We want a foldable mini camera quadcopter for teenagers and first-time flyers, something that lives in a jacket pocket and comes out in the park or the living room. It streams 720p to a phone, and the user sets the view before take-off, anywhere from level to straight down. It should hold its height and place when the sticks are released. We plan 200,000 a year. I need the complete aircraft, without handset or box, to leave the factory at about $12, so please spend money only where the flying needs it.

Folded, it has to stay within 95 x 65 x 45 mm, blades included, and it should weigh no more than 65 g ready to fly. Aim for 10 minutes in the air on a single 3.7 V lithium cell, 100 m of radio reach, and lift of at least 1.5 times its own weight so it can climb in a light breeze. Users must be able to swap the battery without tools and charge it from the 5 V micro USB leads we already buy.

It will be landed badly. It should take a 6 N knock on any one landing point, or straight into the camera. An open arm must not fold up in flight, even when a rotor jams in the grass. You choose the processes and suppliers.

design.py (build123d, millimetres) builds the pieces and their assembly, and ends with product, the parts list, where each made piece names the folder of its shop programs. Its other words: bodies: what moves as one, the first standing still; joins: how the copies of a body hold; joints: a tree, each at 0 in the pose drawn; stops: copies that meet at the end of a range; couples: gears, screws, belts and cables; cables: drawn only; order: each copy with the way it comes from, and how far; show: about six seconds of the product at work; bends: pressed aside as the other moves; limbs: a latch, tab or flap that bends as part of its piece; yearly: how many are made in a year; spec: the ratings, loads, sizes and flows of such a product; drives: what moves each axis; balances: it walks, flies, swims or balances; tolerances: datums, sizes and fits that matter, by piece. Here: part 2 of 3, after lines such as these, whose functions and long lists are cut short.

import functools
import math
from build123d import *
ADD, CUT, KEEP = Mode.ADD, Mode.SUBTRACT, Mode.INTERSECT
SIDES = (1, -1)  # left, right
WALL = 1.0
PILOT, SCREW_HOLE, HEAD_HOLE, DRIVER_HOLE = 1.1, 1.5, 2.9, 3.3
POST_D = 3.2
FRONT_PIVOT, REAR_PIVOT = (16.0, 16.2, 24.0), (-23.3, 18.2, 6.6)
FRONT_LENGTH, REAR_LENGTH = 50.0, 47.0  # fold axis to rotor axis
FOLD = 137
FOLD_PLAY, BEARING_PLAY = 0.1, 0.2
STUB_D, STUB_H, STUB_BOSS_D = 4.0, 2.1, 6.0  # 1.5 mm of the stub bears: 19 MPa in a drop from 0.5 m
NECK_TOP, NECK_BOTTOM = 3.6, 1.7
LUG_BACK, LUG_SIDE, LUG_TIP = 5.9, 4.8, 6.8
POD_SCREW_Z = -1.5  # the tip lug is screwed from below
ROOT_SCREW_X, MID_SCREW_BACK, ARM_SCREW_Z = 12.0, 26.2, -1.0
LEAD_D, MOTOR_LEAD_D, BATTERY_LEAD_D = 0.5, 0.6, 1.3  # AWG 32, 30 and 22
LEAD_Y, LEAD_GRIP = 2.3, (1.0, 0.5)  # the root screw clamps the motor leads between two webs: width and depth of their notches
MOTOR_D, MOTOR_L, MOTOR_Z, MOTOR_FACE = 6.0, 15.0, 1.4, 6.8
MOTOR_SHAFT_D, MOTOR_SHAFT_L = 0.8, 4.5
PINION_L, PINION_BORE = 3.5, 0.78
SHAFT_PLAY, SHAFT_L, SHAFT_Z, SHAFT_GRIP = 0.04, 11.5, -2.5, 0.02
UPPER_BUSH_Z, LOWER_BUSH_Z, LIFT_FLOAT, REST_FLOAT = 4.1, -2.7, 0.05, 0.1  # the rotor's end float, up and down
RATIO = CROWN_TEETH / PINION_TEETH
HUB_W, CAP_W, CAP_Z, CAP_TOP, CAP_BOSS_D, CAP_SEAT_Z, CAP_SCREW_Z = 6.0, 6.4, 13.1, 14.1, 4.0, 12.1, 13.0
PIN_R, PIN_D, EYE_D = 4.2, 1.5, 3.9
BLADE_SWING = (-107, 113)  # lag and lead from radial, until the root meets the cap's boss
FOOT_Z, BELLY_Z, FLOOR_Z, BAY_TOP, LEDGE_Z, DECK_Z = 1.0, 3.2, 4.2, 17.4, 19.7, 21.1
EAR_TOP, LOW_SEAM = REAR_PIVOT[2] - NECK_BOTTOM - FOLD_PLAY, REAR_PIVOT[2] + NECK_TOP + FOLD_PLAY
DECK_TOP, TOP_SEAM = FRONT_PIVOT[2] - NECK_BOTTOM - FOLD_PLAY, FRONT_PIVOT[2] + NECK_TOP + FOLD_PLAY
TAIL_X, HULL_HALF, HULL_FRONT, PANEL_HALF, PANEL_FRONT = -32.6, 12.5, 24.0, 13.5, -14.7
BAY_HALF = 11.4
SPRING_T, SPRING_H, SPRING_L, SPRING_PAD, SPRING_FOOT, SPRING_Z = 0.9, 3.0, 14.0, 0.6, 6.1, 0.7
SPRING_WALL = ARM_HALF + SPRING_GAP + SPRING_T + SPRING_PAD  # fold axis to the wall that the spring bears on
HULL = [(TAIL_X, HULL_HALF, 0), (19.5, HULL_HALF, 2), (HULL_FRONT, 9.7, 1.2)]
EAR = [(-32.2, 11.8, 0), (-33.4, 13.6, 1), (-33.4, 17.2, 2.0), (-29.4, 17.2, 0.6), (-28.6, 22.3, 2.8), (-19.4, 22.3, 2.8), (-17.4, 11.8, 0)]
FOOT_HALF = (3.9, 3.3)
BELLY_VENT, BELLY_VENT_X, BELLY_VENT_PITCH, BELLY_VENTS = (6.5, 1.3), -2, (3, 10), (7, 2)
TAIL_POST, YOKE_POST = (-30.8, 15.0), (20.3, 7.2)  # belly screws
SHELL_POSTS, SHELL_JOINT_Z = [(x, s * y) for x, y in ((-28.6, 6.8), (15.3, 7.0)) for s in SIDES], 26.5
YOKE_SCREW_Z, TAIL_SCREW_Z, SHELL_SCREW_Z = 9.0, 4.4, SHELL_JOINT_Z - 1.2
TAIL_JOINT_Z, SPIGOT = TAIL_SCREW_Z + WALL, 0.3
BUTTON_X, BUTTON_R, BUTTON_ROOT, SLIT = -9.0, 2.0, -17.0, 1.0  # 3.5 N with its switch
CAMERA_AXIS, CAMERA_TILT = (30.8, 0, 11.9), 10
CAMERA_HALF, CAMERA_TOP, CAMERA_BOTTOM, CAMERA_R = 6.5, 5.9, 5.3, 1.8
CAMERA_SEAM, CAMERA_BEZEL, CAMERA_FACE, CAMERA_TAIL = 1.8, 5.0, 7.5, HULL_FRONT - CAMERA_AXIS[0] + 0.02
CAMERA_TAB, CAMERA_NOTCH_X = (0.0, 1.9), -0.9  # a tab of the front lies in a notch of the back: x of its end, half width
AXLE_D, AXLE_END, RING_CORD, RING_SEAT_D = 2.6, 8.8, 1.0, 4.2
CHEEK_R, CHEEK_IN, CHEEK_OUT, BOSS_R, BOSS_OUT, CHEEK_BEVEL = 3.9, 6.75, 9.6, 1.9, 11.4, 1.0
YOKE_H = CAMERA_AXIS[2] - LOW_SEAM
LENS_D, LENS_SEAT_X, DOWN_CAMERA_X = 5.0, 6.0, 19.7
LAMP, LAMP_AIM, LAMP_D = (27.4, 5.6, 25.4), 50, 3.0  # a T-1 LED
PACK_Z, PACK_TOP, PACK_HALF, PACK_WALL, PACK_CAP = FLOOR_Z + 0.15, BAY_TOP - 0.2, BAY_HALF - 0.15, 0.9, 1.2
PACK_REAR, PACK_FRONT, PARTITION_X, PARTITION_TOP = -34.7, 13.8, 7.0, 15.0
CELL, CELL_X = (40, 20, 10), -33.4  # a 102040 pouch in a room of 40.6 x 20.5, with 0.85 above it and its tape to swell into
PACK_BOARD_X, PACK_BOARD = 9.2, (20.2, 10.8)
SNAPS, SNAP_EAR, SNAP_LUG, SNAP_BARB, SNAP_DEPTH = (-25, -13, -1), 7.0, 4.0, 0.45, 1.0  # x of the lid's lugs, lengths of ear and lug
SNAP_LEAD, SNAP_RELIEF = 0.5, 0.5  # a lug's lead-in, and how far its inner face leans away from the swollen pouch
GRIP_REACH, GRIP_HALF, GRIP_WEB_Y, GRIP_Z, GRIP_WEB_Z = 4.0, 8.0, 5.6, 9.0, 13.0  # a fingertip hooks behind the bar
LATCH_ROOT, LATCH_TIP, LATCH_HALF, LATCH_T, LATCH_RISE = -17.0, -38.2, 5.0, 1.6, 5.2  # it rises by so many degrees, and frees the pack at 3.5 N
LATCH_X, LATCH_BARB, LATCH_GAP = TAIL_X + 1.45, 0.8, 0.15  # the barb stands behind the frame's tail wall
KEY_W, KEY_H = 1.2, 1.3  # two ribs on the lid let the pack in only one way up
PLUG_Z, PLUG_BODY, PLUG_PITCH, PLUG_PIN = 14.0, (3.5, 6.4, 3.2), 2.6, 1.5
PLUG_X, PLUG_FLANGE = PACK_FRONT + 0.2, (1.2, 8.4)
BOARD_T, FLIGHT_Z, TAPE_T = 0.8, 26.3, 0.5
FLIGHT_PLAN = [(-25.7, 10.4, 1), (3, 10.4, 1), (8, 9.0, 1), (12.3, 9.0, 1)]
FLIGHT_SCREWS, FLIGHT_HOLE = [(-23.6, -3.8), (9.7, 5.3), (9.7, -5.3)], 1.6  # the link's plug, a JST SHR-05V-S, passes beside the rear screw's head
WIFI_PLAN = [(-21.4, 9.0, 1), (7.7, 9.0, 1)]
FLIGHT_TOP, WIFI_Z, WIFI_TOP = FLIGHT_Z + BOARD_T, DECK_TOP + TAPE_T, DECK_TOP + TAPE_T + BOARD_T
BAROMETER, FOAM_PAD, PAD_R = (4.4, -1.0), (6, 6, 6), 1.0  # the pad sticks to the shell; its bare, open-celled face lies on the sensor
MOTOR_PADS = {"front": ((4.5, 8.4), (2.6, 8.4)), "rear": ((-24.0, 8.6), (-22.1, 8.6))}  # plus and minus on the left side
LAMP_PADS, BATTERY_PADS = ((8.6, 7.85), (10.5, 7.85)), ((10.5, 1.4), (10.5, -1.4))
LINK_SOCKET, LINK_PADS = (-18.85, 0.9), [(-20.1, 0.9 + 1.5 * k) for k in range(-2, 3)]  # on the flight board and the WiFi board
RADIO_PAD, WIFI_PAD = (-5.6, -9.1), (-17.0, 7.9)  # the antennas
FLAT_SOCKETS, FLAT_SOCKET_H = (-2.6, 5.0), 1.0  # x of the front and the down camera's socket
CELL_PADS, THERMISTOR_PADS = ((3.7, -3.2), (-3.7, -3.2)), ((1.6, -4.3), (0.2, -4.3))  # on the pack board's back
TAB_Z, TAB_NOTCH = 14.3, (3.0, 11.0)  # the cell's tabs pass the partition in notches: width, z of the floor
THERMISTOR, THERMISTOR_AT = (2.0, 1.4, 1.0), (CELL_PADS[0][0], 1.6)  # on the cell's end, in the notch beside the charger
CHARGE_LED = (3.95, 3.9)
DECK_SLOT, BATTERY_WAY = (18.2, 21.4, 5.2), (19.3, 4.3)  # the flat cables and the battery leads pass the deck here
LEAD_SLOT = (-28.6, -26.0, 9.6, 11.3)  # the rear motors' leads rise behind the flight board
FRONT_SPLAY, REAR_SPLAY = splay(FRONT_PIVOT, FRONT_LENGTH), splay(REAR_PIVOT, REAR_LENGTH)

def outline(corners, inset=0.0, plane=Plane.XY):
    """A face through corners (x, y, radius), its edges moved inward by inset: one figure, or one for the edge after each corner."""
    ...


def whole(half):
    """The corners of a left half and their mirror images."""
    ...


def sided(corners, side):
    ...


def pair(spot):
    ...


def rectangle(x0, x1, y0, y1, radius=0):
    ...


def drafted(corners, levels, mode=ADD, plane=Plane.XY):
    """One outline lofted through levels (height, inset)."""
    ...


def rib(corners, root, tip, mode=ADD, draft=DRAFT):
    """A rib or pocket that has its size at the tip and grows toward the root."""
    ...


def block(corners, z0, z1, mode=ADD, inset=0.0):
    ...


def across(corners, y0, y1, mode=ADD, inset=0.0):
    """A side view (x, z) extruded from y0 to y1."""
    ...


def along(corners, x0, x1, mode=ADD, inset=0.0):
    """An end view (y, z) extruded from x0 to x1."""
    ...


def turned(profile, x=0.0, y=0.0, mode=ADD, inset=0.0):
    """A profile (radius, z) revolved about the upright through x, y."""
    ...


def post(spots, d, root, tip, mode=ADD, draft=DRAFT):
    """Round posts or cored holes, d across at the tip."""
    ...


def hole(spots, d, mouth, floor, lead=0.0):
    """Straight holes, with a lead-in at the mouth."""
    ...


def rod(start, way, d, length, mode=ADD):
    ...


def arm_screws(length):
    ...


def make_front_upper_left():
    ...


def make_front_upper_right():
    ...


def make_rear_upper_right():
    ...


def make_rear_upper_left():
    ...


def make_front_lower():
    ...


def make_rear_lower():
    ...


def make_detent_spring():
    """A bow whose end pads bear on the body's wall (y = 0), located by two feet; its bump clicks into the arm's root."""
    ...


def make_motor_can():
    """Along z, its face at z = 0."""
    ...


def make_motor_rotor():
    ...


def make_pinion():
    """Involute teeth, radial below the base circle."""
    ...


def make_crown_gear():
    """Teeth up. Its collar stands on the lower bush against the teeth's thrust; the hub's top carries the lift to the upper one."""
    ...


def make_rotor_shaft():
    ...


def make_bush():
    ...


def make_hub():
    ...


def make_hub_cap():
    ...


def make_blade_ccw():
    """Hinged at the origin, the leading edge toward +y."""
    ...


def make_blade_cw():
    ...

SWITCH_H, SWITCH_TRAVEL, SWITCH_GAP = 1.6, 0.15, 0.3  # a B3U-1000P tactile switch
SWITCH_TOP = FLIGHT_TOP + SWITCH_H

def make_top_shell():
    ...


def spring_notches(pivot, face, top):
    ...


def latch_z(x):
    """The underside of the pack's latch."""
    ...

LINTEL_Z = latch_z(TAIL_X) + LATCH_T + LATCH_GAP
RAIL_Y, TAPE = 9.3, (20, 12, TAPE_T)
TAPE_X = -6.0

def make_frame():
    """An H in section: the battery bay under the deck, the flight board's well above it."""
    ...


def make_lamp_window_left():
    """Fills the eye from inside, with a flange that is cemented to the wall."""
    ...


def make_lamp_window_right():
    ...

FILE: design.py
# ---------------------------------------------------------------- belly


def make_belly():
    wall_in = HULL_HALF - BAY_HALF
    long_hull = [(TAIL_X - 3, HULL_HALF, 0), *HULL[1:]]
    with BuildPart() as room:
        drafted(whole(long_hull), [(FLOOR_Z, wall_in), (LOW_SEAM, wall_in - 0.07)])
        post(pair(YOKE_POST), 5.1, FLOOR_Z, LOW_SEAM, CUT)
        for s in SIDES:
            rib(rectangle(YOKE_POST[0] - 1.8, HULL_FRONT, s * (YOKE_POST[1] - 1.8), s * HULL_HALF), FLOOR_Z, LOW_SEAM, CUT)
        x = PLUG_X + PLUG_BODY[0] / 2
        rib(rectangle(x - 0.5, x + 0.5, -3, 3), FLOOR_Z, LOW_SEAM, CUT)
    with BuildPart() as belly:
        drafted(whole(HULL), [(BELLY_Z, [0.7] * 5 + [0]), (FLOOR_Z - 0.1, 0), (EAR_TOP, 0), (LOW_SEAM, 0.06)])
        for s in SIDES:
            drafted(sided(EAR, s), [(BELLY_Z, [0.2, 0.2, 0.2, 0.7, 0.7, 0.7, 0]), (FLOOR_Z - 0.1, 0), (EAR_TOP, 0)])
            x, y = TAIL_POST
            rib(sided([(x - 1.5, HULL_HALF - 0.5, 0), (x + 2, HULL_HALF - 0.5, 0), (x + 2.15, y + 2.1, 2), (x - 2.25, y + 2.1, 2)], s), EAR_TOP - 0.3, TAIL_JOINT_Z + SPIGOT)  # sinks the screw's head
            x, y = REAR_PIVOT[0] - 0.7, s * REAR_PIVOT[1]
            drafted(rectangle(x - FOOT_HALF[0], x + FOOT_HALF[0], y - FOOT_HALF[1], y + FOOT_HALF[1], 2.4), [(BELLY_Z, 0), (FOOT_Z + 0.4, 0.3), (FOOT_Z, 0.7)])
            rib(rectangle(HULL_FRONT - 0.5, CAMERA_AXIS[0] - CAMERA_BOTTOM - 0.03, s * 3.2, s * 4.2), FLOOR_Z - 0.1, 8.6)  # the camera's stop, looking down
        add(room.part, mode=CUT)
        x = PLUG_X + PLUG_BODY[0] / 2
        rib(rectangle(x - 0.5, x + 0.5, -3, 3), LOW_SEAM, PLUG_Z - PLUG_BODY[2] / 2 - 0.05, draft=0)  # holds the plug up
        hole(pair(REAR_PIVOT), STUB_D + BEARING_PLAY, EAR_TOP, FOOT_Z + WALL, 0.2)
        hole(pair(TAIL_POST), POST_D + 0.05, TAIL_JOINT_Z + SPIGOT, TAIL_JOINT_Z)
        hole(pair(TAIL_POST) + pair(YOKE_POST), SCREW_HOLE, LOW_SEAM, BELLY_Z - 0.1)
        hole(pair(TAIL_POST), HEAD_HOLE, BELLY_Z - 0.1, TAIL_SCREW_Z)
        post(pair(YOKE_POST), DRIVER_HOLE - 0.1, BELLY_Z - 0.1, YOKE_SCREW_Z, CUT)
        hole(SHELL_POSTS, DRIVER_HOLE, FLOOR_Z, BELLY_Z - 0.1)
        hole([(DOWN_CAMERA_X, 0)], 3.6, FLOOR_Z, BELLY_Z)
        post([(DOWN_CAMERA_X, 0)], 3.5, BELLY_Z, BELLY_Z + 0.45, CUT, 45)
        spring_notches(REAR_PIVOT, HULL_HALF, LOW_SEAM)
        with BuildSketch(Plane.XY.offset(BELLY_Z)):
            with Locations((BELLY_VENT_X, 0)):
                with GridLocations(*BELLY_VENT_PITCH, *BELLY_VENTS):
                    SlotOverall(*BELLY_VENT, rotation=90)
        extrude(amount=WALL, mode=CUT)
    return belly.part


# ---------------------------------------------------------------- camera

CAMERA_SECTION = rectangle(-CAMERA_HALF, CAMERA_HALF, -CAMERA_BOTTOM, CAMERA_TOP, CAMERA_R)
CAMERA_STEP = YOKE_H  # under the tail, which meets the frame when the camera is level
CAMERA_SLOT = (-0.8, 3.4, 3.6)  # x of its end underneath, half width, z of its top in the tail


@functools.cache
def camera_front_skin(inset=0.0):
    start = CAMERA_SEAM - bool(inset)
    levels = [(start, inset + 0.02), (CAMERA_BEZEL, [inset + 0.06, inset + 0.06, inset + 0.45, inset + 0.06])]
    end = (LENS_SEAT_X + WALL - inset, inset + 0.6) if inset else (CAMERA_FACE, [0.7, 1.3, 1.2, 1.3])
    return drafted(CAMERA_SECTION, [*levels, end], Mode.PRIVATE, Plane.YZ)


@functools.cache
def camera_back_skin(inset=0.0):
    """Round below, to swing past the yoke, with a square tail above."""
    side = [(CAMERA_SEAM + 3, -CAMERA_BOTTOM - 0.01), (-CAMERA_BOTTOM + 0.1, -CAMERA_BOTTOM + 0.02, CAMERA_BOTTOM - 0.1), (-CAMERA_BOTTOM + 0.1, CAMERA_STEP)]
    side += [(CAMERA_TAIL, CAMERA_STEP), (CAMERA_TAIL, 4.6, 1.2), (-2.5, CAMERA_TOP + 1), (CAMERA_SEAM + 3, CAMERA_TOP + 1)]
    with BuildPart() as skin:
        drafted(CAMERA_SECTION, [(CAMERA_TAIL - 1, inset + 0.12), (0, inset + 0.02 * bool(inset)), (CAMERA_SEAM + bool(inset), inset + 0.02 * (not inset))], plane=Plane.YZ)
        across(side, -9, 9, KEEP, inset)
    return skin.part


def camera_slot(mode):
    """Runs round the back from the tail to the underside, so that the housing turns past the flat cable."""
    end, half, top = CAMERA_SLOT
    return drafted(rectangle(-half, half, -CAMERA_BOTTOM - 2, top), [(CAMERA_TAIL - 2, -0.09), (end, 0)], mode, Plane.YZ)


def camera_notch(mode):
    half = CAMERA_TAB[1] + 0.1
    return along(rectangle(-half, half, CAMERA_TOP - WALL - 0.5, CAMERA_TOP + 0.5), CAMERA_NOTCH_X, CAMERA_SEAM + 0.5, mode)


def make_camera_front():
    with BuildPart() as front:
        add(camera_front_skin())
        add(camera_front_skin(WALL), mode=CUT)
        for s in SIDES:  # two tongues run on into the back, and locate it
            drafted(rectangle(s * 4.3, s * (CAMERA_HALF - WALL - 0.1), -2.5, 2.5), [(CAMERA_SEAM - 1, 0.04), (CAMERA_SEAM, 0.03), (LENS_SEAT_X + 0.2, -0.02)], plane=Plane.YZ)
            along(rectangle(s * 5.2, s * 5.8, -2.45, 2.45), CAMERA_SEAM, CAMERA_BEZEL)
        along(rectangle(-CAMERA_TAB[1], CAMERA_TAB[1], CAMERA_TOP - WALL - 0.05, CAMERA_TOP - 0.05), CAMERA_TAB[0], CAMERA_SEAM)
        drafted(rectangle(-4.3, 4.3, -3.6, 3.6, 1.4), [(LENS_SEAT_X + WALL, 0.2), (CAMERA_FACE, 0)], CUT, Plane.YZ)
        rod((CAMERA_SEAM, 0, 0), (1, 0, 0), LENS_D + 0.1, 9, CUT)
    return front.part


def make_camera_back():
    with BuildPart() as back:
        add(camera_back_skin())
        for s in SIDES:
            rod((0, s * (CAMERA_HALF - 0.5), 0), (0, s, 0), AXLE_D, AXLE_END - CAMERA_HALF + 0.5)
        chamfer(back.edges().filter_by(GeomType.CIRCLE).filter_by(lambda e: abs(e.center().Y) > AXLE_END - 0.01), 0.3)
        add(camera_back_skin(WALL), mode=CUT)
        camera_slot(CUT)
        camera_notch(CUT)
    return back.part


RING_Y = CHEEK_IN + 0.65


def yoke_seats(mode):
    """The bores of the axles and their rubber rings."""
    rod((0, -AXLE_END - 0.15, 0), (0, 1, 0), AXLE_D + BEARING_PLAY, 2 * AXLE_END + 0.3, mode)
    rod((0, -RING_Y - 0.65, 0), (0, 1, 0), RING_SEAT_D, 2 * RING_Y + 1.3, mode)


def make_yoke_half():
    """From the tilt axis, its joint face at z = 0; the lower half is the same piece turned over."""
    wall, screw = HULL_FRONT - CAMERA_AXIS[0], (YOKE_POST[0] - CAMERA_AXIS[0], YOKE_POST[1])
    cheek = [(0, CHEEK_IN), (CHEEK_R, CHEEK_IN + 0.06), (CHEEK_R, CHEEK_OUT - 0.7), (CHEEK_R - CHEEK_BEVEL, CHEEK_OUT + 0.1), (BOSS_R, CHEEK_OUT + 0.3), (BOSS_R - 0.05, BOSS_OUT, 0.4), (0, BOSS_OUT)]
    with BuildPart() as yoke:
        for s in SIDES:
            revolve(outline(sided(cheek, s)), Axis.Y)
        block(rectangle(-9, 9, -15, 15), -9, 0, CUT)
        plan = [(wall - 1.6, 4.2, 0), (screw[0] - 2.2, 4.2, 1.5), (screw[0] - 2.2, 9.3, 1.5), (-1, 9.3, 0), (-1, CHEEK_IN + 0.1, 0), (wall, CHEEK_IN + 0.1, 0)]
        block(whole(plan), 0, YOKE_H)
        for s in SIDES:
            rib(rectangle(wall + 0.4, -1, s * (CHEEK_IN + 0.15), s * 8.8), 0, 2.9, draft=1)
        yoke_seats(CUT)
        hole(pair(screw), SCREW_HOLE, 0, YOKE_H)
        post([(wall - 1.5, 6.6)], 1.1, 0, -1.0, draft=1)  # a peg and its hole locate the halves
        hole([(wall - 1.5, -6.6)], 1.2, 0, YOKE_H)
    return yoke.part


def make_friction_ring():
    with BuildPart() as ring:
        Torus((2.5 + RING_CORD) / 2, RING_CORD / 2)
    return ring.part


def camera_module(width, depth, lens_d, lens_l):
    """The holder's face at z = 0, looking along +z."""
    with BuildPart() as module:
        block(rectangle(-width / 2, width / 2, -width / 2, width / 2, 0.5), -depth, 0)
        turned([(0, 0), (lens_d / 2, 0), (lens_d / 2, lens_l, 0.2), (lens_d / 3, lens_l), (lens_d / 5, lens_l - 0.4), (0, lens_l - 0.2)])
    return module.part


def make_front_camera():
    return camera_module(6.5, 3.2, LENS_D, 1.4)


def make_down_camera():
    return camera_module(5.5, 2.6, 3.5, 0.8)


# ---------------------------------------------------------------- battery pack

PACK_RIM = PACK_TOP - WALL
PACK_MID = PACK_Z + PACK_WALL + PACK_BOARD[1] / 2
PACK_PLAN = rectangle(PACK_REAR, PACK_FRONT, -PACK_HALF, PACK_HALF, 0.6)
PACK_SLOTS, PACK_SLOT = [(x, s * 7.7) for x in SNAPS for s in SIDES], (7, 1.2)  # cooling slots
CHARGER_VENTS = [(PACK_FRONT - 1.9, y) for y in (-6.5, -0.4)]
USB_X = (PACK_BOARD_X + BOARD_T - 0.3, PACK_BOARD_X + BOARD_T + 2.9)
USB_HALF = 4.2  # clears a micro USB B receptacle; the bay covers it, so the pack is taken out to charge


def pack_slots(z):
    with BuildSketch(Plane.XY.offset(z)) as slots:
        with Locations(*PACK_SLOTS):
            Rectangle(*PACK_SLOT)
        with Locations(*CHARGER_VENTS):
            Rectangle(1.3, 5)
    return slots.sketch


def pack_notches(mode, past=0.0):
    """The openings of the socket in front and of the charging port at the left side, both open to the rim."""
    rib(rectangle(PACK_FRONT - 1.2, PACK_FRONT + 0.5 + past, -PLUG_BODY[1] / 2 - 0.1, PLUG_BODY[1] / 2 + 0.1), PACK_RIM + 0.1, PLUG_Z - PLUG_BODY[2] / 2 - 0.1, mode)
    rib(rectangle(*USB_X, PACK_HALF - 1.2, PACK_HALF + 0.5 + past), PACK_RIM + 0.1, PACK_MID - USB_HALF, mode)


def snap_windows(side, mode, past=0.0):
    """The windows under the tray's ears."""
    y0, y1 = side * (PACK_HALF - PACK_WALL - 0.1), side * (PACK_HALF + 0.5 + past)
    return [block(rectangle(x - SNAP_LUG / 2 - 0.1, x + SNAP_LUG / 2 + 0.1, y0, y1), PACK_RIM - SNAP_DEPTH - 0.1, PACK_RIM + 0.05, mode) for x in SNAPS]


def make_pack_tray():
    """A partition keeps the board's solder joints and the charger's warmth from the cell."""
    floor, inner, bar = PACK_Z + PACK_WALL, PACK_HALF - PACK_WALL, PACK_REAR - GRIP_REACH
    with BuildPart() as room:
        drafted(PACK_PLAN, [(floor, PACK_WALL + 0.1), (PACK_RIM, PACK_WALL - 0.01)])
        rib(rectangle(PARTITION_X, PARTITION_X + PACK_WALL, -11, 11), floor, PARTITION_TOP, CUT)
        for y, _ in CELL_PADS:
            rib(rectangle(PARTITION_X - 0.5, PARTITION_X + 1.5, y - TAB_NOTCH[0] / 2, y + TAB_NOTCH[0] / 2), PARTITION_TOP + 0.5, TAB_NOTCH[1])
        for x0, x1, y in ((PARTITION_X + 0.5, PACK_BOARD_X - 0.1, 11), (PACK_BOARD_X + BOARD_T + 0.1, PACK_BOARD_X + BOARD_T + 1.0, 3.5)):  # the board stands between two low ribs
            block(rectangle(x0, x1, -11, y), PACK_Z, floor + 0.7, CUT)
    with BuildPart() as tray:
        drafted(PACK_PLAN, [(PACK_Z, 0.12), (PACK_RIM, 0)])
        drafted(whole([(TAIL_X - PACK_CAP, HULL_HALF - 0.2, 0.4), (TAIL_X, HULL_HALF - 0.2, 0)]), [(PACK_Z, [0.12, 0.1, 0.12, 0.12]), (PACK_RIM, 0)])  # stops on the body's tail
        rib(rectangle(bar - WALL, bar, -GRIP_HALF, GRIP_HALF, 0.4), PACK_RIM, GRIP_Z)
        for s in SIDES:
            rib(rectangle(bar - 0.5, PACK_REAR + 0.5, s * GRIP_WEB_Y, s * (GRIP_WEB_Y + WALL)), PACK_RIM, GRIP_WEB_Z)
        add(room.part, mode=CUT)
        ear = [(inner + 0.01, PACK_RIM), (PACK_HALF, PACK_RIM), (PACK_HALF, PACK_TOP - 0.2), (PACK_HALF - 0.2, PACK_TOP), (inner + 0.25, PACK_TOP), (inner + 0.01, PACK_TOP - 0.25)]
        for s in SIDES:
            for x in SNAPS:
                along([(s * y, z) for y, z in ear], x - SNAP_EAR / 2, x + SNAP_EAR / 2)
            snap_windows(s, CUT)
        pack_notches(CUT)
        extrude(pack_slots(PACK_Z), PACK_WALL, mode=CUT)
    return tray.part


def make_pack_lid():
    """Six lugs snap under the tray's ears. The latch is pressed down against the grip, and stops on the tray's rim."""
    inner, tip, back = PACK_HALF - PACK_WALL, PACK_RIM - SNAP_DEPTH, lambda x: latch_z(x) + LATCH_T
    lug = [(inner - PACK_WALL, PACK_RIM), (inner + SNAP_BARB, PACK_RIM), (inner + SNAP_BARB, tip + SNAP_LEAD), (inner + SNAP_BARB - SNAP_LEAD, tip), (inner - PACK_WALL + SNAP_RELIEF, tip)]
    barb = [(LATCH_X, back(LATCH_X)), (LATCH_X, LINTEL_Z + LATCH_BARB), (LATCH_X + 0.5, LINTEL_Z + LATCH_BARB), (LATCH_X + 3, back(LATCH_X + 3))]
    ridge = [(LATCH_TIP, latch_z(LATCH_TIP)), (LATCH_TIP, back(LATCH_TIP) + 0.6, 0.3), (LATCH_TIP + 0.9, back(LATCH_TIP) + 0.6, 0.3), (LATCH_TIP + 1.3, back(LATCH_TIP + 1.3))]
    root = [(LATCH_ROOT, back(LATCH_ROOT)), (LATCH_ROOT + 1.5, back(LATCH_ROOT)), (LATCH_ROOT + 4, PACK_TOP - 0.1), (LATCH_ROOT + 4, PACK_RIM), (LATCH_ROOT, PACK_RIM)]
    key = [(LATCH_ROOT, PACK_TOP - 0.1), (LATCH_ROOT, PACK_TOP + KEY_H, 0.4), (PACK_BOARD_X, PACK_TOP + KEY_H, 0.4), (PACK_BOARD_X, PACK_TOP - 0.1)]
    with BuildPart() as lid:
        drafted(PACK_PLAN, [(PACK_RIM, 0), (PACK_TOP - 0.3, 0.02), (PACK_TOP, 0.3)])
        block(rectangle(PACK_REAR - 1, LATCH_ROOT, -LATCH_HALF - 1, LATCH_HALF + 1), PACK_RIM, PACK_TOP, CUT)
        across([*ridge, *barb, *root], -LATCH_HALF, LATCH_HALF)
        for s in SIDES:
            across(key, *sorted((s * (LATCH_HALF - KEY_W), s * LATCH_HALF)))
            for x in SNAPS:
                block(rectangle(x - SNAP_EAR / 2 - 0.1, x + SNAP_EAR / 2 + 0.1, s * (inner - 0.07), s * (PACK_HALF + 1)), PACK_RIM, PACK_TOP, CUT)
                along([(s * y, z) for y, z in lug], x - SNAP_LUG / 2, x + SNAP_LUG / 2)
        for x, y in ((PACK_BOARD_X - 0.1 - WALL, 10), (PACK_BOARD_X + BOARD_T + 0.1, -4)):  # ribs either side of the board's top edge
            block(rectangle(x, x + WALL, -10, y), PACK_RIM - 0.85, PACK_RIM)
        block(rectangle(USB_X[0] + 0.1, USB_X[1] - 0.1, inner - 0.07, PACK_HALF - 0.02), PACK_MID + USB_HALF, PACK_RIM)
        block(rectangle(PACK_FRONT - WALL, PACK_FRONT - 0.02, -PLUG_BODY[1] / 2, PLUG_BODY[1] / 2), PLUG_Z + PLUG_BODY[2] / 2 + 0.1, PACK_RIM)
        extrude(pack_slots(PACK_RIM), WALL, mode=CUT)
        hole([(PACK_BOARD_X + BOARD_T + 0.9, CHARGE_LED[0])], 1.6, PACK_TOP, PACK_RIM)  # the charging lamp shows here
    return lid.part


def make_cell():
    with BuildPart() as cell:
        along(rectangle(-CELL[1] / 2, CELL[1] / 2, 0, CELL[2], 2), 0, CELL[0])
    return cell.part


def make_thermistor():
    length, wide, thick = THERMISTOR
    with BuildPart() as bead:
        block(rectangle(-length / 2, length / 2, -wide / 2, wide / 2, 0.6), 0, thick)
    return bead.part


def make_pack_socket():
    """From the board's face along +x; its sockets are funnelled to gather the pins."""
    length, wide, high = PLUG_BODY
    with BuildPart() as socket:
        along(rectangle(-wide / 2, wide / 2, -high / 2, high / 2, 0.5), 0, length)
        for s in SIDES:
            rod((0.3, s * PLUG_PITCH / 2, 0), (1, 0, 0), PLUG_PIN + 0.04, length, CUT)
        chamfer(socket.edges().filter_by(GeomType.CIRCLE).filter_by(lambda e: e.is_closed).group_by(Axis.X)[-1], 0.3)
    return socket.part


def make_battery_plug():
    """Its face at x = 0, pins toward -x and solder tails behind."""
    (length, wide, high), (thick, span) = PLUG_BODY, PLUG_FLANGE
    with BuildPart() as plug:
        along(rectangle(-wide / 2, wide / 2, -high / 2, high / 2, 0.5), 0, length)
        block(rectangle((length - thick) / 2, (length + thick) / 2, -span / 2, span / 2), -high / 2, high / 2)
        for s in SIDES:
            rod((-3.2, s * PLUG_PITCH / 2, 0), (1, 0, 0), PLUG_PIN, length + 4.4)
        chamfer(plug.edges().group_by(Axis.X)[0], 0.3)
    return plug.part


# ---------------------------------------------------------------- boards and small parts

PACK_BOARD_PLAN = [(-PACK_BOARD[0] / 2, PACK_BOARD[1] / 2, 0.5), (PACK_BOARD[0] / 2, PACK_BOARD[1] / 2, 0.5)]


def bare_board(half, holes=()):
    with BuildPart() as board:
        block(whole(half), 0, BOARD_T)
        if holes:
            hole(holes, FLIGHT_HOLE, 0, BOARD_T)
    return board.part


def make_flight_board():
    return bare_board(FLIGHT_PLAN, FLIGHT_SCREWS)


def make_wifi_board():
    return bare_board(WIFI_PLAN)


def make_pack_board():
    return bare_board(PACK_BOARD_PLAN)


def pad(length, width, thickness):
    with BuildPart() as foam:
        block(rectangle(-length / 2, length / 2, -width / 2, width / 2, PAD_R), 0, thickness)
    return foam.part


def make_barometer_foam():
    return pad(*FOAM_PAD)


def make_foam_tape():
    return pad(*TAPE)


def make_lamp():
    with BuildPart() as lamp:
        turned([(0, 0), (1.9, 0), (1.9, 1), (LAMP_D / 2, 1), (LAMP_D / 2, 5.16, 1.45), (0, 5.16)])
        for s in SIDES:
            block(rectangle(s * 1.0, s * 1.5, -0.25, 0.25), -4, 0)
    return lamp.part


def make_screw(d, length):
    """Pan-head screw for plastics."""
    r, head = d / 2, 0.95 * d
    with BuildPart() as screw:
        turned([(0, -length), (0.2 * r, -length), (r, 0.8 * d - length), (r, 0), (head, 0), (head, 0.48 * d), (0.67 * d, 0.83 * d), (0, 0.83 * d)])
        for x, y in ((0.5 * d, 0.11 * d), (0.11 * d, 0.5 * d)):
            drafted(rectangle(-x, x, -y, y), [(0.35 * d, 0.05 * d), (0.85 * d, 0)], CUT)
    return screw.part


# ---------------------------------------------------------------- where things stand

ARMS = ("front left", "front right", "rear left", "rear right")
SIDE = dict(zip(ARMS, SIDES * 2))
PIVOT = {a: (p[0], SIDE[a] * p[1], p[2]) for a, p in zip(ARMS, (FRONT_PIVOT, FRONT_PIVOT, REAR_PIVOT, REAR_PIVOT))}
LENGTH = dict(zip(ARMS, (FRONT_LENGTH, FRONT_LENGTH, REAR_LENGTH, REAR_LENGTH)))
HEADING = dict(zip(ARMS, (180 - FRONT_SPLAY, 180 + FRONT_SPLAY, REAR_SPLAY, -REAR_SPLAY)))
SPIN = dict(zip(ARMS, (-1, 1, 1, -1)))  # 1: anticlockwise from above
HUB_HEADING = dict(zip(ARMS, (74, -82, 89, -89)))  # toward the outer pin
BLADE_HEADING = dict(zip(ARMS, ((-10, -2), (10, 2), (189, 180), (171, 180))))  # outer and inner blade, stowed
BLADES = [(a, k) for a in ARMS for k in (0, 1)]

ARM = {a: Pos(PIVOT[a]) * Rot(0, 0, HEADING[a]) for a in ARMS}
POD = {a: ARM[a] * Pos(LENGTH[a], 0, 0) for a in ARMS}
MOTOR = {a: POD[a] * Pos(-MOTOR_FACE, 0, MOTOR_Z) * Rot(0, 90, 0) for a in ARMS}
HUB = {a: Pos(POD[a].position) * Rot(0, 0, HUB_HEADING[a]) for a in ARMS}
BLADE = {(a, k): Pos((HUB[a] * Pos(PIN_R * (1 - 2 * k), 0, 0)).position) * Rot(0, 0, BLADE_HEADING[a][k]) for a, k in BLADES}
SPRING = {a: Pos(PIVOT[a]) * Rot(0, 0, 90 - 90 * SIDE[a]) * Pos(0, -SPRING_WALL, SPRING_Z) for a in ARMS}
LAMPS = {s: Pos(LAMP[0], s * LAMP[1], LAMP[2]) * Rot(0, 0, s * LAMP_AIM) * Rot(0, 90, 0) for s in SIDES}
CAMERA = Pos(CAMERA_AXIS) * Rot(0, CAMERA_TILT, 0)
PACK_BOARD_PLACE = Plane((PACK_BOARD_X, 0, PACK_MID), (0, 1, 0), (1, 0, 0)).location
CELL_END = CELL_X + CELL[0] - PACK_BOARD_X  # from the pack board's back
HERE, OVER = Location(), Rot(180, 0, 0)

if __name__ == "__main__":
    hub_screw, pod_screw, screw_4, screw_8 = make_screw(1.2, 3.5), make_screw(1.2, 4), make_screw(1.4, 4), make_screw(1.4, 8)
    front_lower, rear_lower, spring, bush = make_front_lower(), make_rear_lower(), make_detent_spring(), make_bush()
    can, rotor, pinion, crown, shaft = make_motor_can(), make_motor_rotor(), make_pinion(), make_crown_gear(), make_rotor_shaft()
    hub, cap, blade_ccw, blade_cw = make_hub(), make_hub_cap(), make_blade_ccw(), make_blade_cw()
    yoke, ring, lamp = make_yoke_half(), make_friction_ring(), make_lamp()
    assembly = Compound(children=[
        HERE * make_frame(),  # Frame-1
        HERE * make_top_shell(),  # Top shell-1
        HERE * make_belly(),  # Belly cover-1
        HERE * make_lamp_window_left(),  # Lamp window left-1
        HERE * make_lamp_window_right(),  # Lamp window right-1
        ARM["front left"] * make_front_upper_left(),  # Front arm upper left-1
        ARM["front right"] * make_front_upper_right(),  # Front arm upper right-1
        ARM["rear left"] * make_rear_upper_left(),  # Rear arm upper left-1

        ARM["rear right"] * make_rear_upper_right(),  # Rear arm upper right-1
        *[ARM[a] * front_lower for a in ARMS[:2]],  # Front arm lower
        *[ARM[a] * rear_lower for a in ARMS[2:]],  # Rear arm lower
        *[SPRING[a] * spring for a in ARMS],  # Detent spring
        *[MOTOR[a] * can for a in ARMS],  # Motor can
        *[MOTOR[a] * rotor for a in ARMS],  # Motor rotor
        *[MOTOR[a] * Pos(0, 0, MOTOR_SHAFT_L - PINION_L) * pinion for a in ARMS],  # Pinion
        *[POD[a] * crown for a in ARMS],  # Crown gear
        *[POD[a] * Pos(0, 0, SHAFT_Z) * shaft for a in ARMS],  # Rotor shaft
        *[POD[a] * Pos(0, 0, z) * bush for z in (UPPER_BUSH_Z, LOWER_BUSH_Z) for a in ARMS],  # Bush
        *[HUB[a] * hub for a in ARMS],  # Hub
        *[HUB[a] * cap for a in ARMS],  # Hub cap
        *[BLADE[a, k] * blade_ccw for a, k in BLADES if SPIN[a] > 0],  # Blade CCW
        *[BLADE[a, k] * blade_cw for a, k in BLADES if SPIN[a] < 0],  # Blade CW
        CAMERA * make_camera_front(),  # Camera front-1
        CAMERA * make_camera_back(),  # Camera back-1
        CAMERA * Pos(LENS_SEAT_X, 0, 0) * Rot(0, 90, 0) * make_front_camera(),  # Front camera-1
        Pos(DOWN_CAMERA_X, 0, FLOOR_Z) * OVER * make_down_camera(),  # Down camera-1
        *[Pos(CAMERA_AXIS) * turn * yoke for turn in (HERE, OVER)],  # Yoke half
        *[CAMERA * Pos(0, s * RING_Y, 0) * Rot(90, 0, 0) * ring for s in SIDES],  # Friction ring
        *[LAMPS[s] * lamp for s in SIDES],  # Lamp
        Pos(0, 0, FLIGHT_Z) * make_flight_board(),  # Flight board-1
        Pos(*BAROMETER, FLIGHT_TOP) * make_barometer_foam(),  # Barometer foam-1
        Pos(0, 0, WIFI_Z) * make_wifi_board(),  # WiFi board-1
        Pos(TAPE_X, 0, DECK_TOP) * make_foam_tape(),  # Foam tape-1
        Pos(PLUG_X, 0, PLUG_Z) * make_battery_plug(),  # Battery plug-1
        HERE * make_pack_tray(),  # Pack tray-1
        HERE * make_pack_lid(),  # Pack lid-1
        Pos(CELL_X, 0, PACK_Z + PACK_WALL) * make_cell(),  # Cell-1
        PACK_BOARD_PLACE * Pos(*THERMISTOR_AT, CELL_END) * make_thermistor(),  # Thermistor-1
        PACK_BOARD_PLACE * make_pack_board(),  # Pack board-1
        Pos(PACK_BOARD_X + BOARD_T, 0, PLUG_Z) * make_pack_socket(),  # Pack socket-1
        *[HUB[a] * Pos(0, 0, CAP_SCREW_Z) * hub_screw for a in ARMS],  # Hub screw
        *[POD[a] * Pos(LUG_TIP, 0, POD_SCREW_Z) * OVER * pod_screw for a in ARMS],  # Pod screw
        *[ARM[a] * Pos(x, y, ARM_SCREW_Z) * OVER * screw_4 for a in ARMS for x, y in arm_screws(LENGTH[a])],  # Arm screw
        *[Pos(x, y, FLIGHT_TOP) * screw_4 for x, y in FLIGHT_SCREWS],  # Board screw
        *[Pos(x, y, SHELL_SCREW_Z) * OVER * screw_4 for x, y in SHELL_POSTS],  # Shell screw
        *[Pos(x, y, TAIL_SCREW_Z) * OVER * screw_4 for x, y in pair(TAIL_POST)],  # Tail screw
        *[Pos(x, y, YOKE_SCREW_Z) * OVER * screw_8 for x, y in pair(YOKE_POST)],  # Yoke screw
    ])


# ---------------------------------------------------------------- the product


def xyz(place, x=0.0, y=0.0, z=0.0):
    return [round(v, 3) for v in (place * Pos(x, y, z)).position]


def way(place, x, y, z):
    return [round(v, 5) for v in (place * Pos(x, y, z)).position - place.position]


def made(folder, material="ABS", finish="#1c1c1e plastic", **more):
    return {"folder": folder, "material": material, "finish": finish, **more}


def bought(name, material, finish, grams, **more):
    return {"bought": name, "material": material, "finish": finish, "grams": grams, **more}


N = {a: k + 1 for k, a in enumerate(ARMS)}
UPPER = {a: "{} arm upper {}-1".format(*a.capitalize().split()) for a in ARMS}
LOWER = {a: f"{a.capitalize().split()[0]} arm lower-{2 - N[a] % 2}" for a in ARMS}
BLADE_COPY = {b: f"Blade {name}-{k + 1}" for name, spin in (("CCW", 1), ("CW", -1)) for k, b in enumerate(b for b in BLADES if SPIN[b[0]] == spin)}
BLADE_JOINT = {(a, k): f"{a} {('outer', 'inner')[k]} blade" for a, k in BLADES}
BLADE_OUT = {(a, k): (HUB_HEADING[a] + 180 * k - BLADE_HEADING[a][k] + 180) % 360 - 180 for a, k in BLADES}  # the turn from stowed to flying
THRUST = 0.26  # newtons from each rotor at full throttle, 12200 rpm: together 1.8 times the weight
KNOCK = 6  # newtons, ten times the weight
MOTOR_NAME = "coreless brushed motor 615 with knurled shaft, 3.7 V 6 W, 60000 rpm, 0.6 ohm"
CONNECTOR = "two-pole battery connector, 1.5 mm pins, 15 A"


def of(a, *pieces):
    return [f"{piece}-{N[a]}" for piece in pieces]


def opened(a):
    """The folds that move before this arm's rotor is free."""
    return {f"{b} fold": FOLD for b in dict.fromkeys((a.replace("rear", "front"), a))}


def flying(a, *blades):
    return opened(a) | {BLADE_JOINT[a, k]: BLADE_OUT[a, k] for k in blades}


bodies = {"body": ["Frame-1"]}
joins = [
    ["Lamp window left-1", "Frame-1", "glue"], ["Lamp window right-1", "Frame-1", "glue"], ["Lamp-1", "Frame-1", "glue"], ["Lamp-2", "Frame-1", "glue"],
    ["Camera front-1", "Camera back-1", "glue"], ["Front camera-1", "Camera front-1", "glue"], ["Down camera-1", "Belly cover-1", "glue"],
    ["Foam tape-1", "Frame-1", "glue"], ["WiFi board-1", "Foam tape-1", "glue"], ["Barometer foam-1", "Top shell-1", "glue"],
    ["Cell-1", "Pack tray-1", "glue"],  # by double-sided tape
    ["Pack lid-1", "Pack tray-1", "snap"], ["Thermistor-1", "Cell-1", "glue"], ["Pack socket-1", "Pack board-1", "solder"],
]
joints, stops, couples, drives, bends = [], [], [], [], []
for a in ARMS:
    n, front = N[a], a.startswith("front")
    bushes = [f"Bush-{n}", f"Bush-{n + 4}"]
    bodies[f"{a} arm"] = [UPPER[a], LOWER[a], *bushes, *of(a, "Motor can", "Pod screw"), f"Arm screw-{2 * n - 1}", f"Arm screw-{2 * n}"]
    bodies[f"{a} rotor"] = of(a, "Rotor shaft", "Crown gear", "Hub", "Hub cap", "Hub screw")
    bodies[f"{a} motor"] = of(a, "Motor rotor", "Pinion")
    joins += [[bushes[0], UPPER[a], "press"], [bushes[1], LOWER[a], "press"]]  # a slack one stays caught between its shoulder and the crown
    joins += [[f"Motor can-{n}", UPPER[a], "glue"]]  # a dab of silicone, which peels off, keeps the can from turning
    joins += [[*of(a, "Pinion", "Motor rotor"), "press"], [*of(a, "Crown gear", "Rotor shaft"), "press"], [*of(a, "Hub", "Rotor shaft"), "press"]]  # each on a knurl
    joints += [
        {"name": f"{a} fold", "type": "hinge", "on": "body", "moves": f"{a} arm", "at": PIVOT[a], "axis": [0, 0, -SIDE[a] if front else SIDE[a]], "range": [0, FOLD],
         "holds_by": [f"Detent spring-{n}", UPPER[a]],
         **({} if front else {"after": opened(a.replace("rear", "front"))})},  # no lock: the folded front leg only stands in the last part of its way
        {"name": f"{a} rotor", "type": "hinge", "on": f"{a} arm", "moves": f"{a} rotor", "at": xyz(POD[a]), "axis": [0, 0, SPIN[a]], "after": flying(a, 0, 1)},
        {"name": f"{a} motor", "type": "hinge", "on": f"{a} arm", "moves": f"{a} motor", "at": xyz(MOTOR[a]), "axis": way(ARM[a], -SPIN[a], 0, 0)},
    ]
    for k in (0, 1):
        bodies[BLADE_JOINT[a, k]] = [BLADE_COPY[a, k]]
        joints.append({"name": BLADE_JOINT[a, k], "type": "hinge", "on": f"{a} rotor", "moves": BLADE_JOINT[a, k], "at": xyz(BLADE[a, k], z=CAP_SEAT_Z), "axis": [0, 0, 1],
                       "range": sorted(BLADE_OUT[a, k] + SPIN[a] * swing for swing in BLADE_SWING), "after": flying(a, 1 - k),
                       "holds_by": "load"})  # it hangs free, and the spin flings it out
        stops += [{"joint": BLADE_JOINT[a, k], "at": end, "between": [BLADE_COPY[a, k], f"Hub cap-{n}"]} for end in joints[-1]["range"]]
    stops += [{"joint": f"{a} fold", "at": 0, "between": [LOWER[a], "Frame-1" if front else "Belly cover-1"]}, {"joint": f"{a} fold", "at": FOLD, "between": [UPPER[a], "Frame-1"]}]
    couples.append({"follows": f"{a} motor", "drive": f"{a} rotor", "ratio": RATIO, "between": of(a, "Pinion", "Crown gear")})  # the teeth get a plastic-safe PAO grease before the arm is closed
    bends.append([f"Detent spring-{n}", UPPER[a]])
    # 0.58 mN m an ampere, through 3 : 1 at 90 %: hover is 1.4 mN m at 9300 rpm and 1 A, full throttle 2.4 at 12200 rpm and 1.6 A, stall 7.8 at 5 A
    drives.append({"joint": f"{a} rotor", "by": of(a, "Motor can", "Motor rotor"), "rated": 0.0024, "peak": 0.0078, "speed": 73000})

bodies["camera"] = ["Camera back-1", "Camera front-1", "Front camera-1", "Friction ring-1", "Friction ring-2"]
bodies["pack"] = ["Pack tray-1", "Pack lid-1", "Cell-1", "Thermistor-1", "Pack board-1", "Pack socket-1"]
BUTTON_PRESS = math.degrees((SWITCH_TRAVEL + SWITCH_GAP) / (BUTTON_X - BUTTON_ROOT))
joints += [
    {"name": "camera tilt", "type": "hinge", "on": "body", "moves": "camera", "at": CAMERA_AXIS, "axis": [0, 1, 0],
     "range": [-CAMERA_TILT, 90 - CAMERA_TILT], "holds_by": ["Friction ring-1", "Yoke half-1"]},
    {"name": "pack slide", "type": "slide", "on": "body", "moves": "pack", "at": [0, 0, PACK_MID], "axis": [-1, 0, 0],
     "range": [0, 50], "comes_out": True, "after": {"pack latch": LATCH_RISE}, "holds_by": ["pack latch", "Frame-1"]},
]
stops += [
    {"joint": "camera tilt", "at": -CAMERA_TILT, "between": ["Camera back-1", "Frame-1"]},
    {"joint": "camera tilt", "at": 90 - CAMERA_TILT, "between": ["Camera front-1", "Belly cover-1"]},
    {"joint": "pack slide", "at": 0, "between": ["Pack tray-1", "Frame-1"]},
    {"joint": "pack latch", "at": LATCH_RISE, "between": ["pack latch", "Pack tray-1"]},
]
limbs = [
    {"name": "pack latch", "of": "Pack lid-1", "box": [[LATCH_TIP - 1, -LATCH_HALF - 0.1, PACK_RIM - 0.5], [LATCH_ROOT - 0.05, LATCH_HALF + 0.1, DECK_Z]],
     "at": [LATCH_ROOT, 0, PACK_RIM + LATCH_T / 2], "axis": [0, -1, 0], "range": [0, LATCH_RISE]},
    {"name": "power button", "of": "Top shell-1", "box": [[BUTTON_ROOT, -BUTTON_R - 0.1, SWITCH_TOP], [BUTTON_X + BUTTON_R + 0.1, BUTTON_R + 0.1, 36]],
     "at": [BUTTON_ROOT, 0, 33.4], "axis": [0, 1, 0], "range": [0, BUTTON_PRESS]},
]


def put(copies, direction=None, travel=12):
    return {"put": [copies] if isinstance(copies, str) else copies, **({"from": list(direction), "travel": travel} if direction else {})}


def copies(piece, *numbers):
    return [f"{piece}-{n}" for n in numbers]


UP, DOWN, FORE, AFT = (0, 0, 1), (0, 0, -1), (1, 0, 0), (-1, 0, 0)
order = []
for a in ARMS:
    n = N[a]
    order += [
        {"group": f"{a} motor", "steps": [put(of(a, "Motor can", "Motor rotor")), put(of(a, "Pinion"), way(ARM[a], 1, 0, 0), 6)]},
        {"group": f"{a} shaft", "steps": [put(of(a, "Rotor shaft")), put(of(a, "Crown gear"), DOWN)]},
        {"group": f"{a} lower", "steps": [put(LOWER[a]), put(f"Bush-{n + 4}", UP)]},
        {"group": f"{a} arm", "steps": [  # built in the upturned upper half, so that the leads are laid and threaded in the open
            put(UPPER[a]), put(f"Bush-{n}", DOWN), put(f"@{a} motor", DOWN), put(f"@{a} shaft", DOWN, 16), put(f"@{a} lower", DOWN),
            put(copies("Arm screw", 2 * n - 1, 2 * n), DOWN), put(f"Pod screw-{n}", DOWN, 25)]},
        {"group": f"{a} rotor", "steps": [put(of(a, "Hub")), *[put(BLADE_COPY[a, k], UP) for k in (1, 0)], put(of(a, "Hub cap"), UP), put(of(a, "Hub screw"), UP)]},
    ]
order += [
    {"group": "camera", "steps": [
        put("Camera front-1"), put("Front camera-1", way(CAMERA, -1, 0, 0)), put("Camera back-1", way(CAMERA, -1, 0, 0)),
        put("Friction ring-1", (0, 1, 0), 5), put("Friction ring-2", (0, -1, 0), 5)]},
    {"group": "frame", "steps": [
        put("Frame-1"), put("Lamp window left-1") | {"path": [[0, -2.5, 0], [0, 0, 12]]}, put("Lamp window right-1") | {"path": [[0, 2.5, 0], [0, 0, 12]]},
        put(copies("Lamp", 1, 2), UP), put("Foam tape-1", UP), put("WiFi board-1", UP), put("Battery plug-1", DOWN)]},
    {"group": "shell", "steps": [put("Top shell-1"), put("Barometer foam-1", DOWN)]},
    # The tabs and the thermistor's leads are soldered with the board lying flat before the cell; it is then folded down, and both go into the tray
    {"group": "cell", "steps": [put("Cell-1"), put("Thermistor-1", FORE), put("Pack board-1", FORE), put("Pack socket-1", FORE)]},
    {"group": "pack", "steps": [put("Pack tray-1"), put("@cell", UP, 15), put("Pack lid-1", UP)]},
    put("Belly cover-1"), put("Down camera-1", UP), put("Yoke half-2", UP), put("@camera", UP, 15), put("Yoke half-1", UP),
    *[put(f"@{a} {group}", UP, 20) for a in ARMS[2:] for group in ("arm", "rotor")], put(copies("Detent spring", 3, 4), UP),
    # The flat cables and the rear leads are fed through the deck while the frame stands 12 mm up; the flat cables are then plugged in from above
    put("@frame", UP, 25), put(copies("Tail screw", 1, 2), DOWN), put(copies("Yoke screw", 1, 2), DOWN, 18),
    # Every lead reaches the flight board's upper face round its edge, after the board is screwed down
    put("Flight board-1", UP), put(copies("Board screw", 1, 2, 3), UP),
    *[put(f"@{a} arm", UP, 40) for a in ARMS[:2]], put(copies("Detent spring", 1, 2), UP),
    put("@shell", UP, 20), put(copies("Shell screw", 1, 2, 3, 4), DOWN, 30), *[put(f"@{a} rotor", UP) for a in ARMS[:2]], put("@pack", AFT, 52),
]

LEFT, RIGHT = (0, 1, 0), (0, -1, 0)


def run(body, place, side, *rows):
    """Stations (x, y, z, direction) of a lead; side -1 mirrors them."""
    return [[body, xyz(place, x, side * y, z), way(place, u, side * v, w)] for x, y, z, (u, v, w) in rows]


def cable(d, colour, through):
    return {"d": d, "finish": f"{colour} rubber", "through": through}


def motor_lead(a, k):
    """Past the screw bosses, through its clamp, up through the journal, and down into pad k: in front over the waist, behind between pack and side panel."""
    length, s, front, r = LENGTH[a], 1 - 2 * k, a.startswith("front"), MOTOR_LEAD_D / 2
    (x, y, z), (pad_x, pad_y) = FRONT_PIVOT if front else REAR_PIVOT, MOTOR_PADS["front" if front else "rear"][k]
    rows = [(length - MOTOR_FACE - MOTOR_L, 1.4, MOTOR_Z, AFT), (length - MID_SCREW_BACK, LEAD_Y, MOTOR_Z, AFT), (ROOT_SCREW_X, LEAD_Y, LEAD_GRIP[1] / 2, AFT)]
    in_arm = run(f"{a} arm", ARM[a], s * SIDE[a], *rows, (1.9, r, 0.6, AFT), (0, r, NECK_TOP - 1, UP))
    x, high = x - s * r, z + 6.2 + 0.7 * k
    rows = [(x, y, z + 4.2, UP), (x, y - 1.8, z + 6, RIGHT)]
    if front:
        rows += [(x, 11.4, high, RIGHT), (13.2, 8.8, high, AFT), (pad_x + 3, pad_y, high - 0.3, (-1, 0, -0.2))]
    else:
        slot_x, slot_y, gap = (LEAD_SLOT[0] + LEAD_SLOT[1]) / 2 - s * 0.4, (LEAD_SLOT[2] + LEAD_SLOT[3]) / 2, BAY_HALF + 0.5
        rows += [(x, gap + 1.8, z + 6, RIGHT), (x - 0.4, gap, z + 7.8, (-0.4, 0, 1)), (x - 2, gap - 0.1, PACK_TOP - 0.2, (-0.5, -0.55, 1)), (slot_x, slot_y, DECK_Z, UP)]
        rows += [(slot_x, slot_y, FLIGHT_TOP, UP), ((slot_x + pad_x) / 2, (slot_y + pad_y) / 2 + 0.3 * k, FLIGHT_TOP + 2 + 0.2 * k, (1, -0.4, 0))]
    return cable(MOTOR_LEAD_D, (("red", "blue"), ("white", "black"))[SPIN[a] > 0][k], in_arm + run("body", HERE, SIDE[a], *rows, (pad_x, pad_y, FLIGHT_TOP, DOWN)))


def lamp_lead(side, k):
    leg, (pad_x, pad_y), z = xyz(LAMPS[1], 1.25 - 2.5 * k, 0, -3.8), LAMP_PADS[k], 29.4 - 0.7 * k
    rows = [(*leg, (-1, 0.3, 0.2)), (21.3, 6.4 - 0.8 * k, 26.2 + 1.2 * k, (-1, 1, 0.6)), (15.5, 9.1, z, AFT), (pad_x + 2.2, 8.2, z, (-1, -0.2, 0))]
    return cable(LEAD_D, ("black", "red")[k], run("body", HERE, side, *rows, (pad_x, pad_y, FLIGHT_TOP, DOWN)))


def battery_lead(side):
    (x, y), (pad_x, pad_y), tail = BATTERY_WAY, BATTERY_PADS[0], PLUG_X + PLUG_BODY[0] + 0.9
    rows = [(tail, PLUG_PITCH / 2, PLUG_Z, (0.1, 1, 0.3)), (x - 0.8, y, PLUG_Z + 4, (0.2, 0, 1)), (x, y, DECK_TOP, UP), (x - 0.3, y - 0.5, FLIGHT_TOP - 0.6, (-0.15, -0.2, 1))]
    rows += [(pad_x + 4, 2.5, FLIGHT_TOP + 3.9, (-1, -0.25, 0)), (pad_x, pad_y, FLIGHT_TOP, DOWN)]
    return cable(BATTERY_LEAD_D, "red" if side > 0 else "black", run("body", HERE, side, *rows))


def link_lead(k):
    """From the WiFi board round the flight board's rear edge to the plug."""
    (x, pad_y), y, edge, low, high = LINK_PADS[k], LINK_SOCKET[1] + k - 2, FLIGHT_PLAN[0][0], FLIGHT_Z - 1, FLIGHT_TOP + 1.8
    rows = [(x, pad_y, WIFI_TOP, UP), (x - 1.8, (pad_y + y) / 2, low, (-1, (y - pad_y) / 3, 0)), (edge, y, low, AFT), (edge - 1.8, y, (low + high) / 2, UP), (edge, y, high, FORE)]
    return cable(0.6, ("red", "white", "yellow", "green", "black")[k], run("body", HERE, 1, *rows, (LINK_SOCKET[0] - 2.6, y, high - 0.3, FORE)))


def pack_lead(start, pad, finish):
    """From the cell's end through a notch of the partition, and down the board's back."""
    (x0, y0, z0), (x1, y1) = start, pad
    return {"d": 0.2, "finish": finish, "through": run("pack", PACK_BOARD_PLACE, 1, (x0, y0, z0, UP), (x0, y0 - 0.8, -0.4, RIGHT), (x1, y1, -0.1, (0, -1, 0.2)))}


SOCKET_MOUTH, SOCKET_Z, FLAT_X = 1.95, WIFI_TOP + FLAT_SOCKET_H / 2, DOWN_CAMERA_X + 1
front_flat = run("camera", CAMERA, 1, (LENS_SEAT_X - 3.2, 0, 1.5, (-1, 0, -0.8)))
front_flat += run("body", HERE, 1, (CAMERA_AXIS[0] - 1.5, 0, CAMERA_AXIS[2] - 1, AFT), (HULL_FRONT, 0, 14.3, (-1, 0, 0.5)), (FLAT_X, 0, 18, UP), (FLAT_X, 0, DECK_Z, UP))  # its bow is the tilt's slack
front_flat += run("body", HERE, 1, (FLAT_X - 3.4, 0, SOCKET_Z + 0.5, AFT), (FLAT_SOCKETS[1], 0, SOCKET_Z + 0.9, AFT), (FLAT_SOCKETS[0] + SOCKET_MOUTH, 0, SOCKET_Z, AFT))
down_flat = run("body", HERE, 1, (DOWN_CAMERA_X, 0, FLOOR_Z + 2.6, UP), (DOWN_CAMERA_X, 0, DECK_Z, UP), (DOWN_CAMERA_X - 2.8, 0, SOCKET_Z, AFT), (FLAT_SOCKETS[1] + SOCKET_MOUTH, 0, SOCKET_Z, AFT))
WHIP_Z = FLIGHT_TOP + 2.2
radio_whip = run("body", HERE, 1, (*RADIO_PAD, FLIGHT_TOP, UP), (RADIO_PAD[0] - 2, RADIO_PAD[1], WHIP_Z, AFT), (-18, RADIO_PAD[1], WHIP_Z, AFT), (-21, -6, WHIP_Z + 1, LEFT), (-21, 6, WHIP_Z + 1.3, LEFT))
wifi_whip = run("body", HERE, 1, (*WIFI_PAD, WIFI_TOP + LEAD_D / 2, LEFT), (WIFI_PAD[0], 10.9, FLIGHT_Z, UP), (WIFI_PAD[0] + 2.5, 10.4, WHIP_Z, FORE), (-2, 10.2, WHIP_Z + 0.4, FORE), (0.8, 7, WHIP_Z + 1, RIGHT))
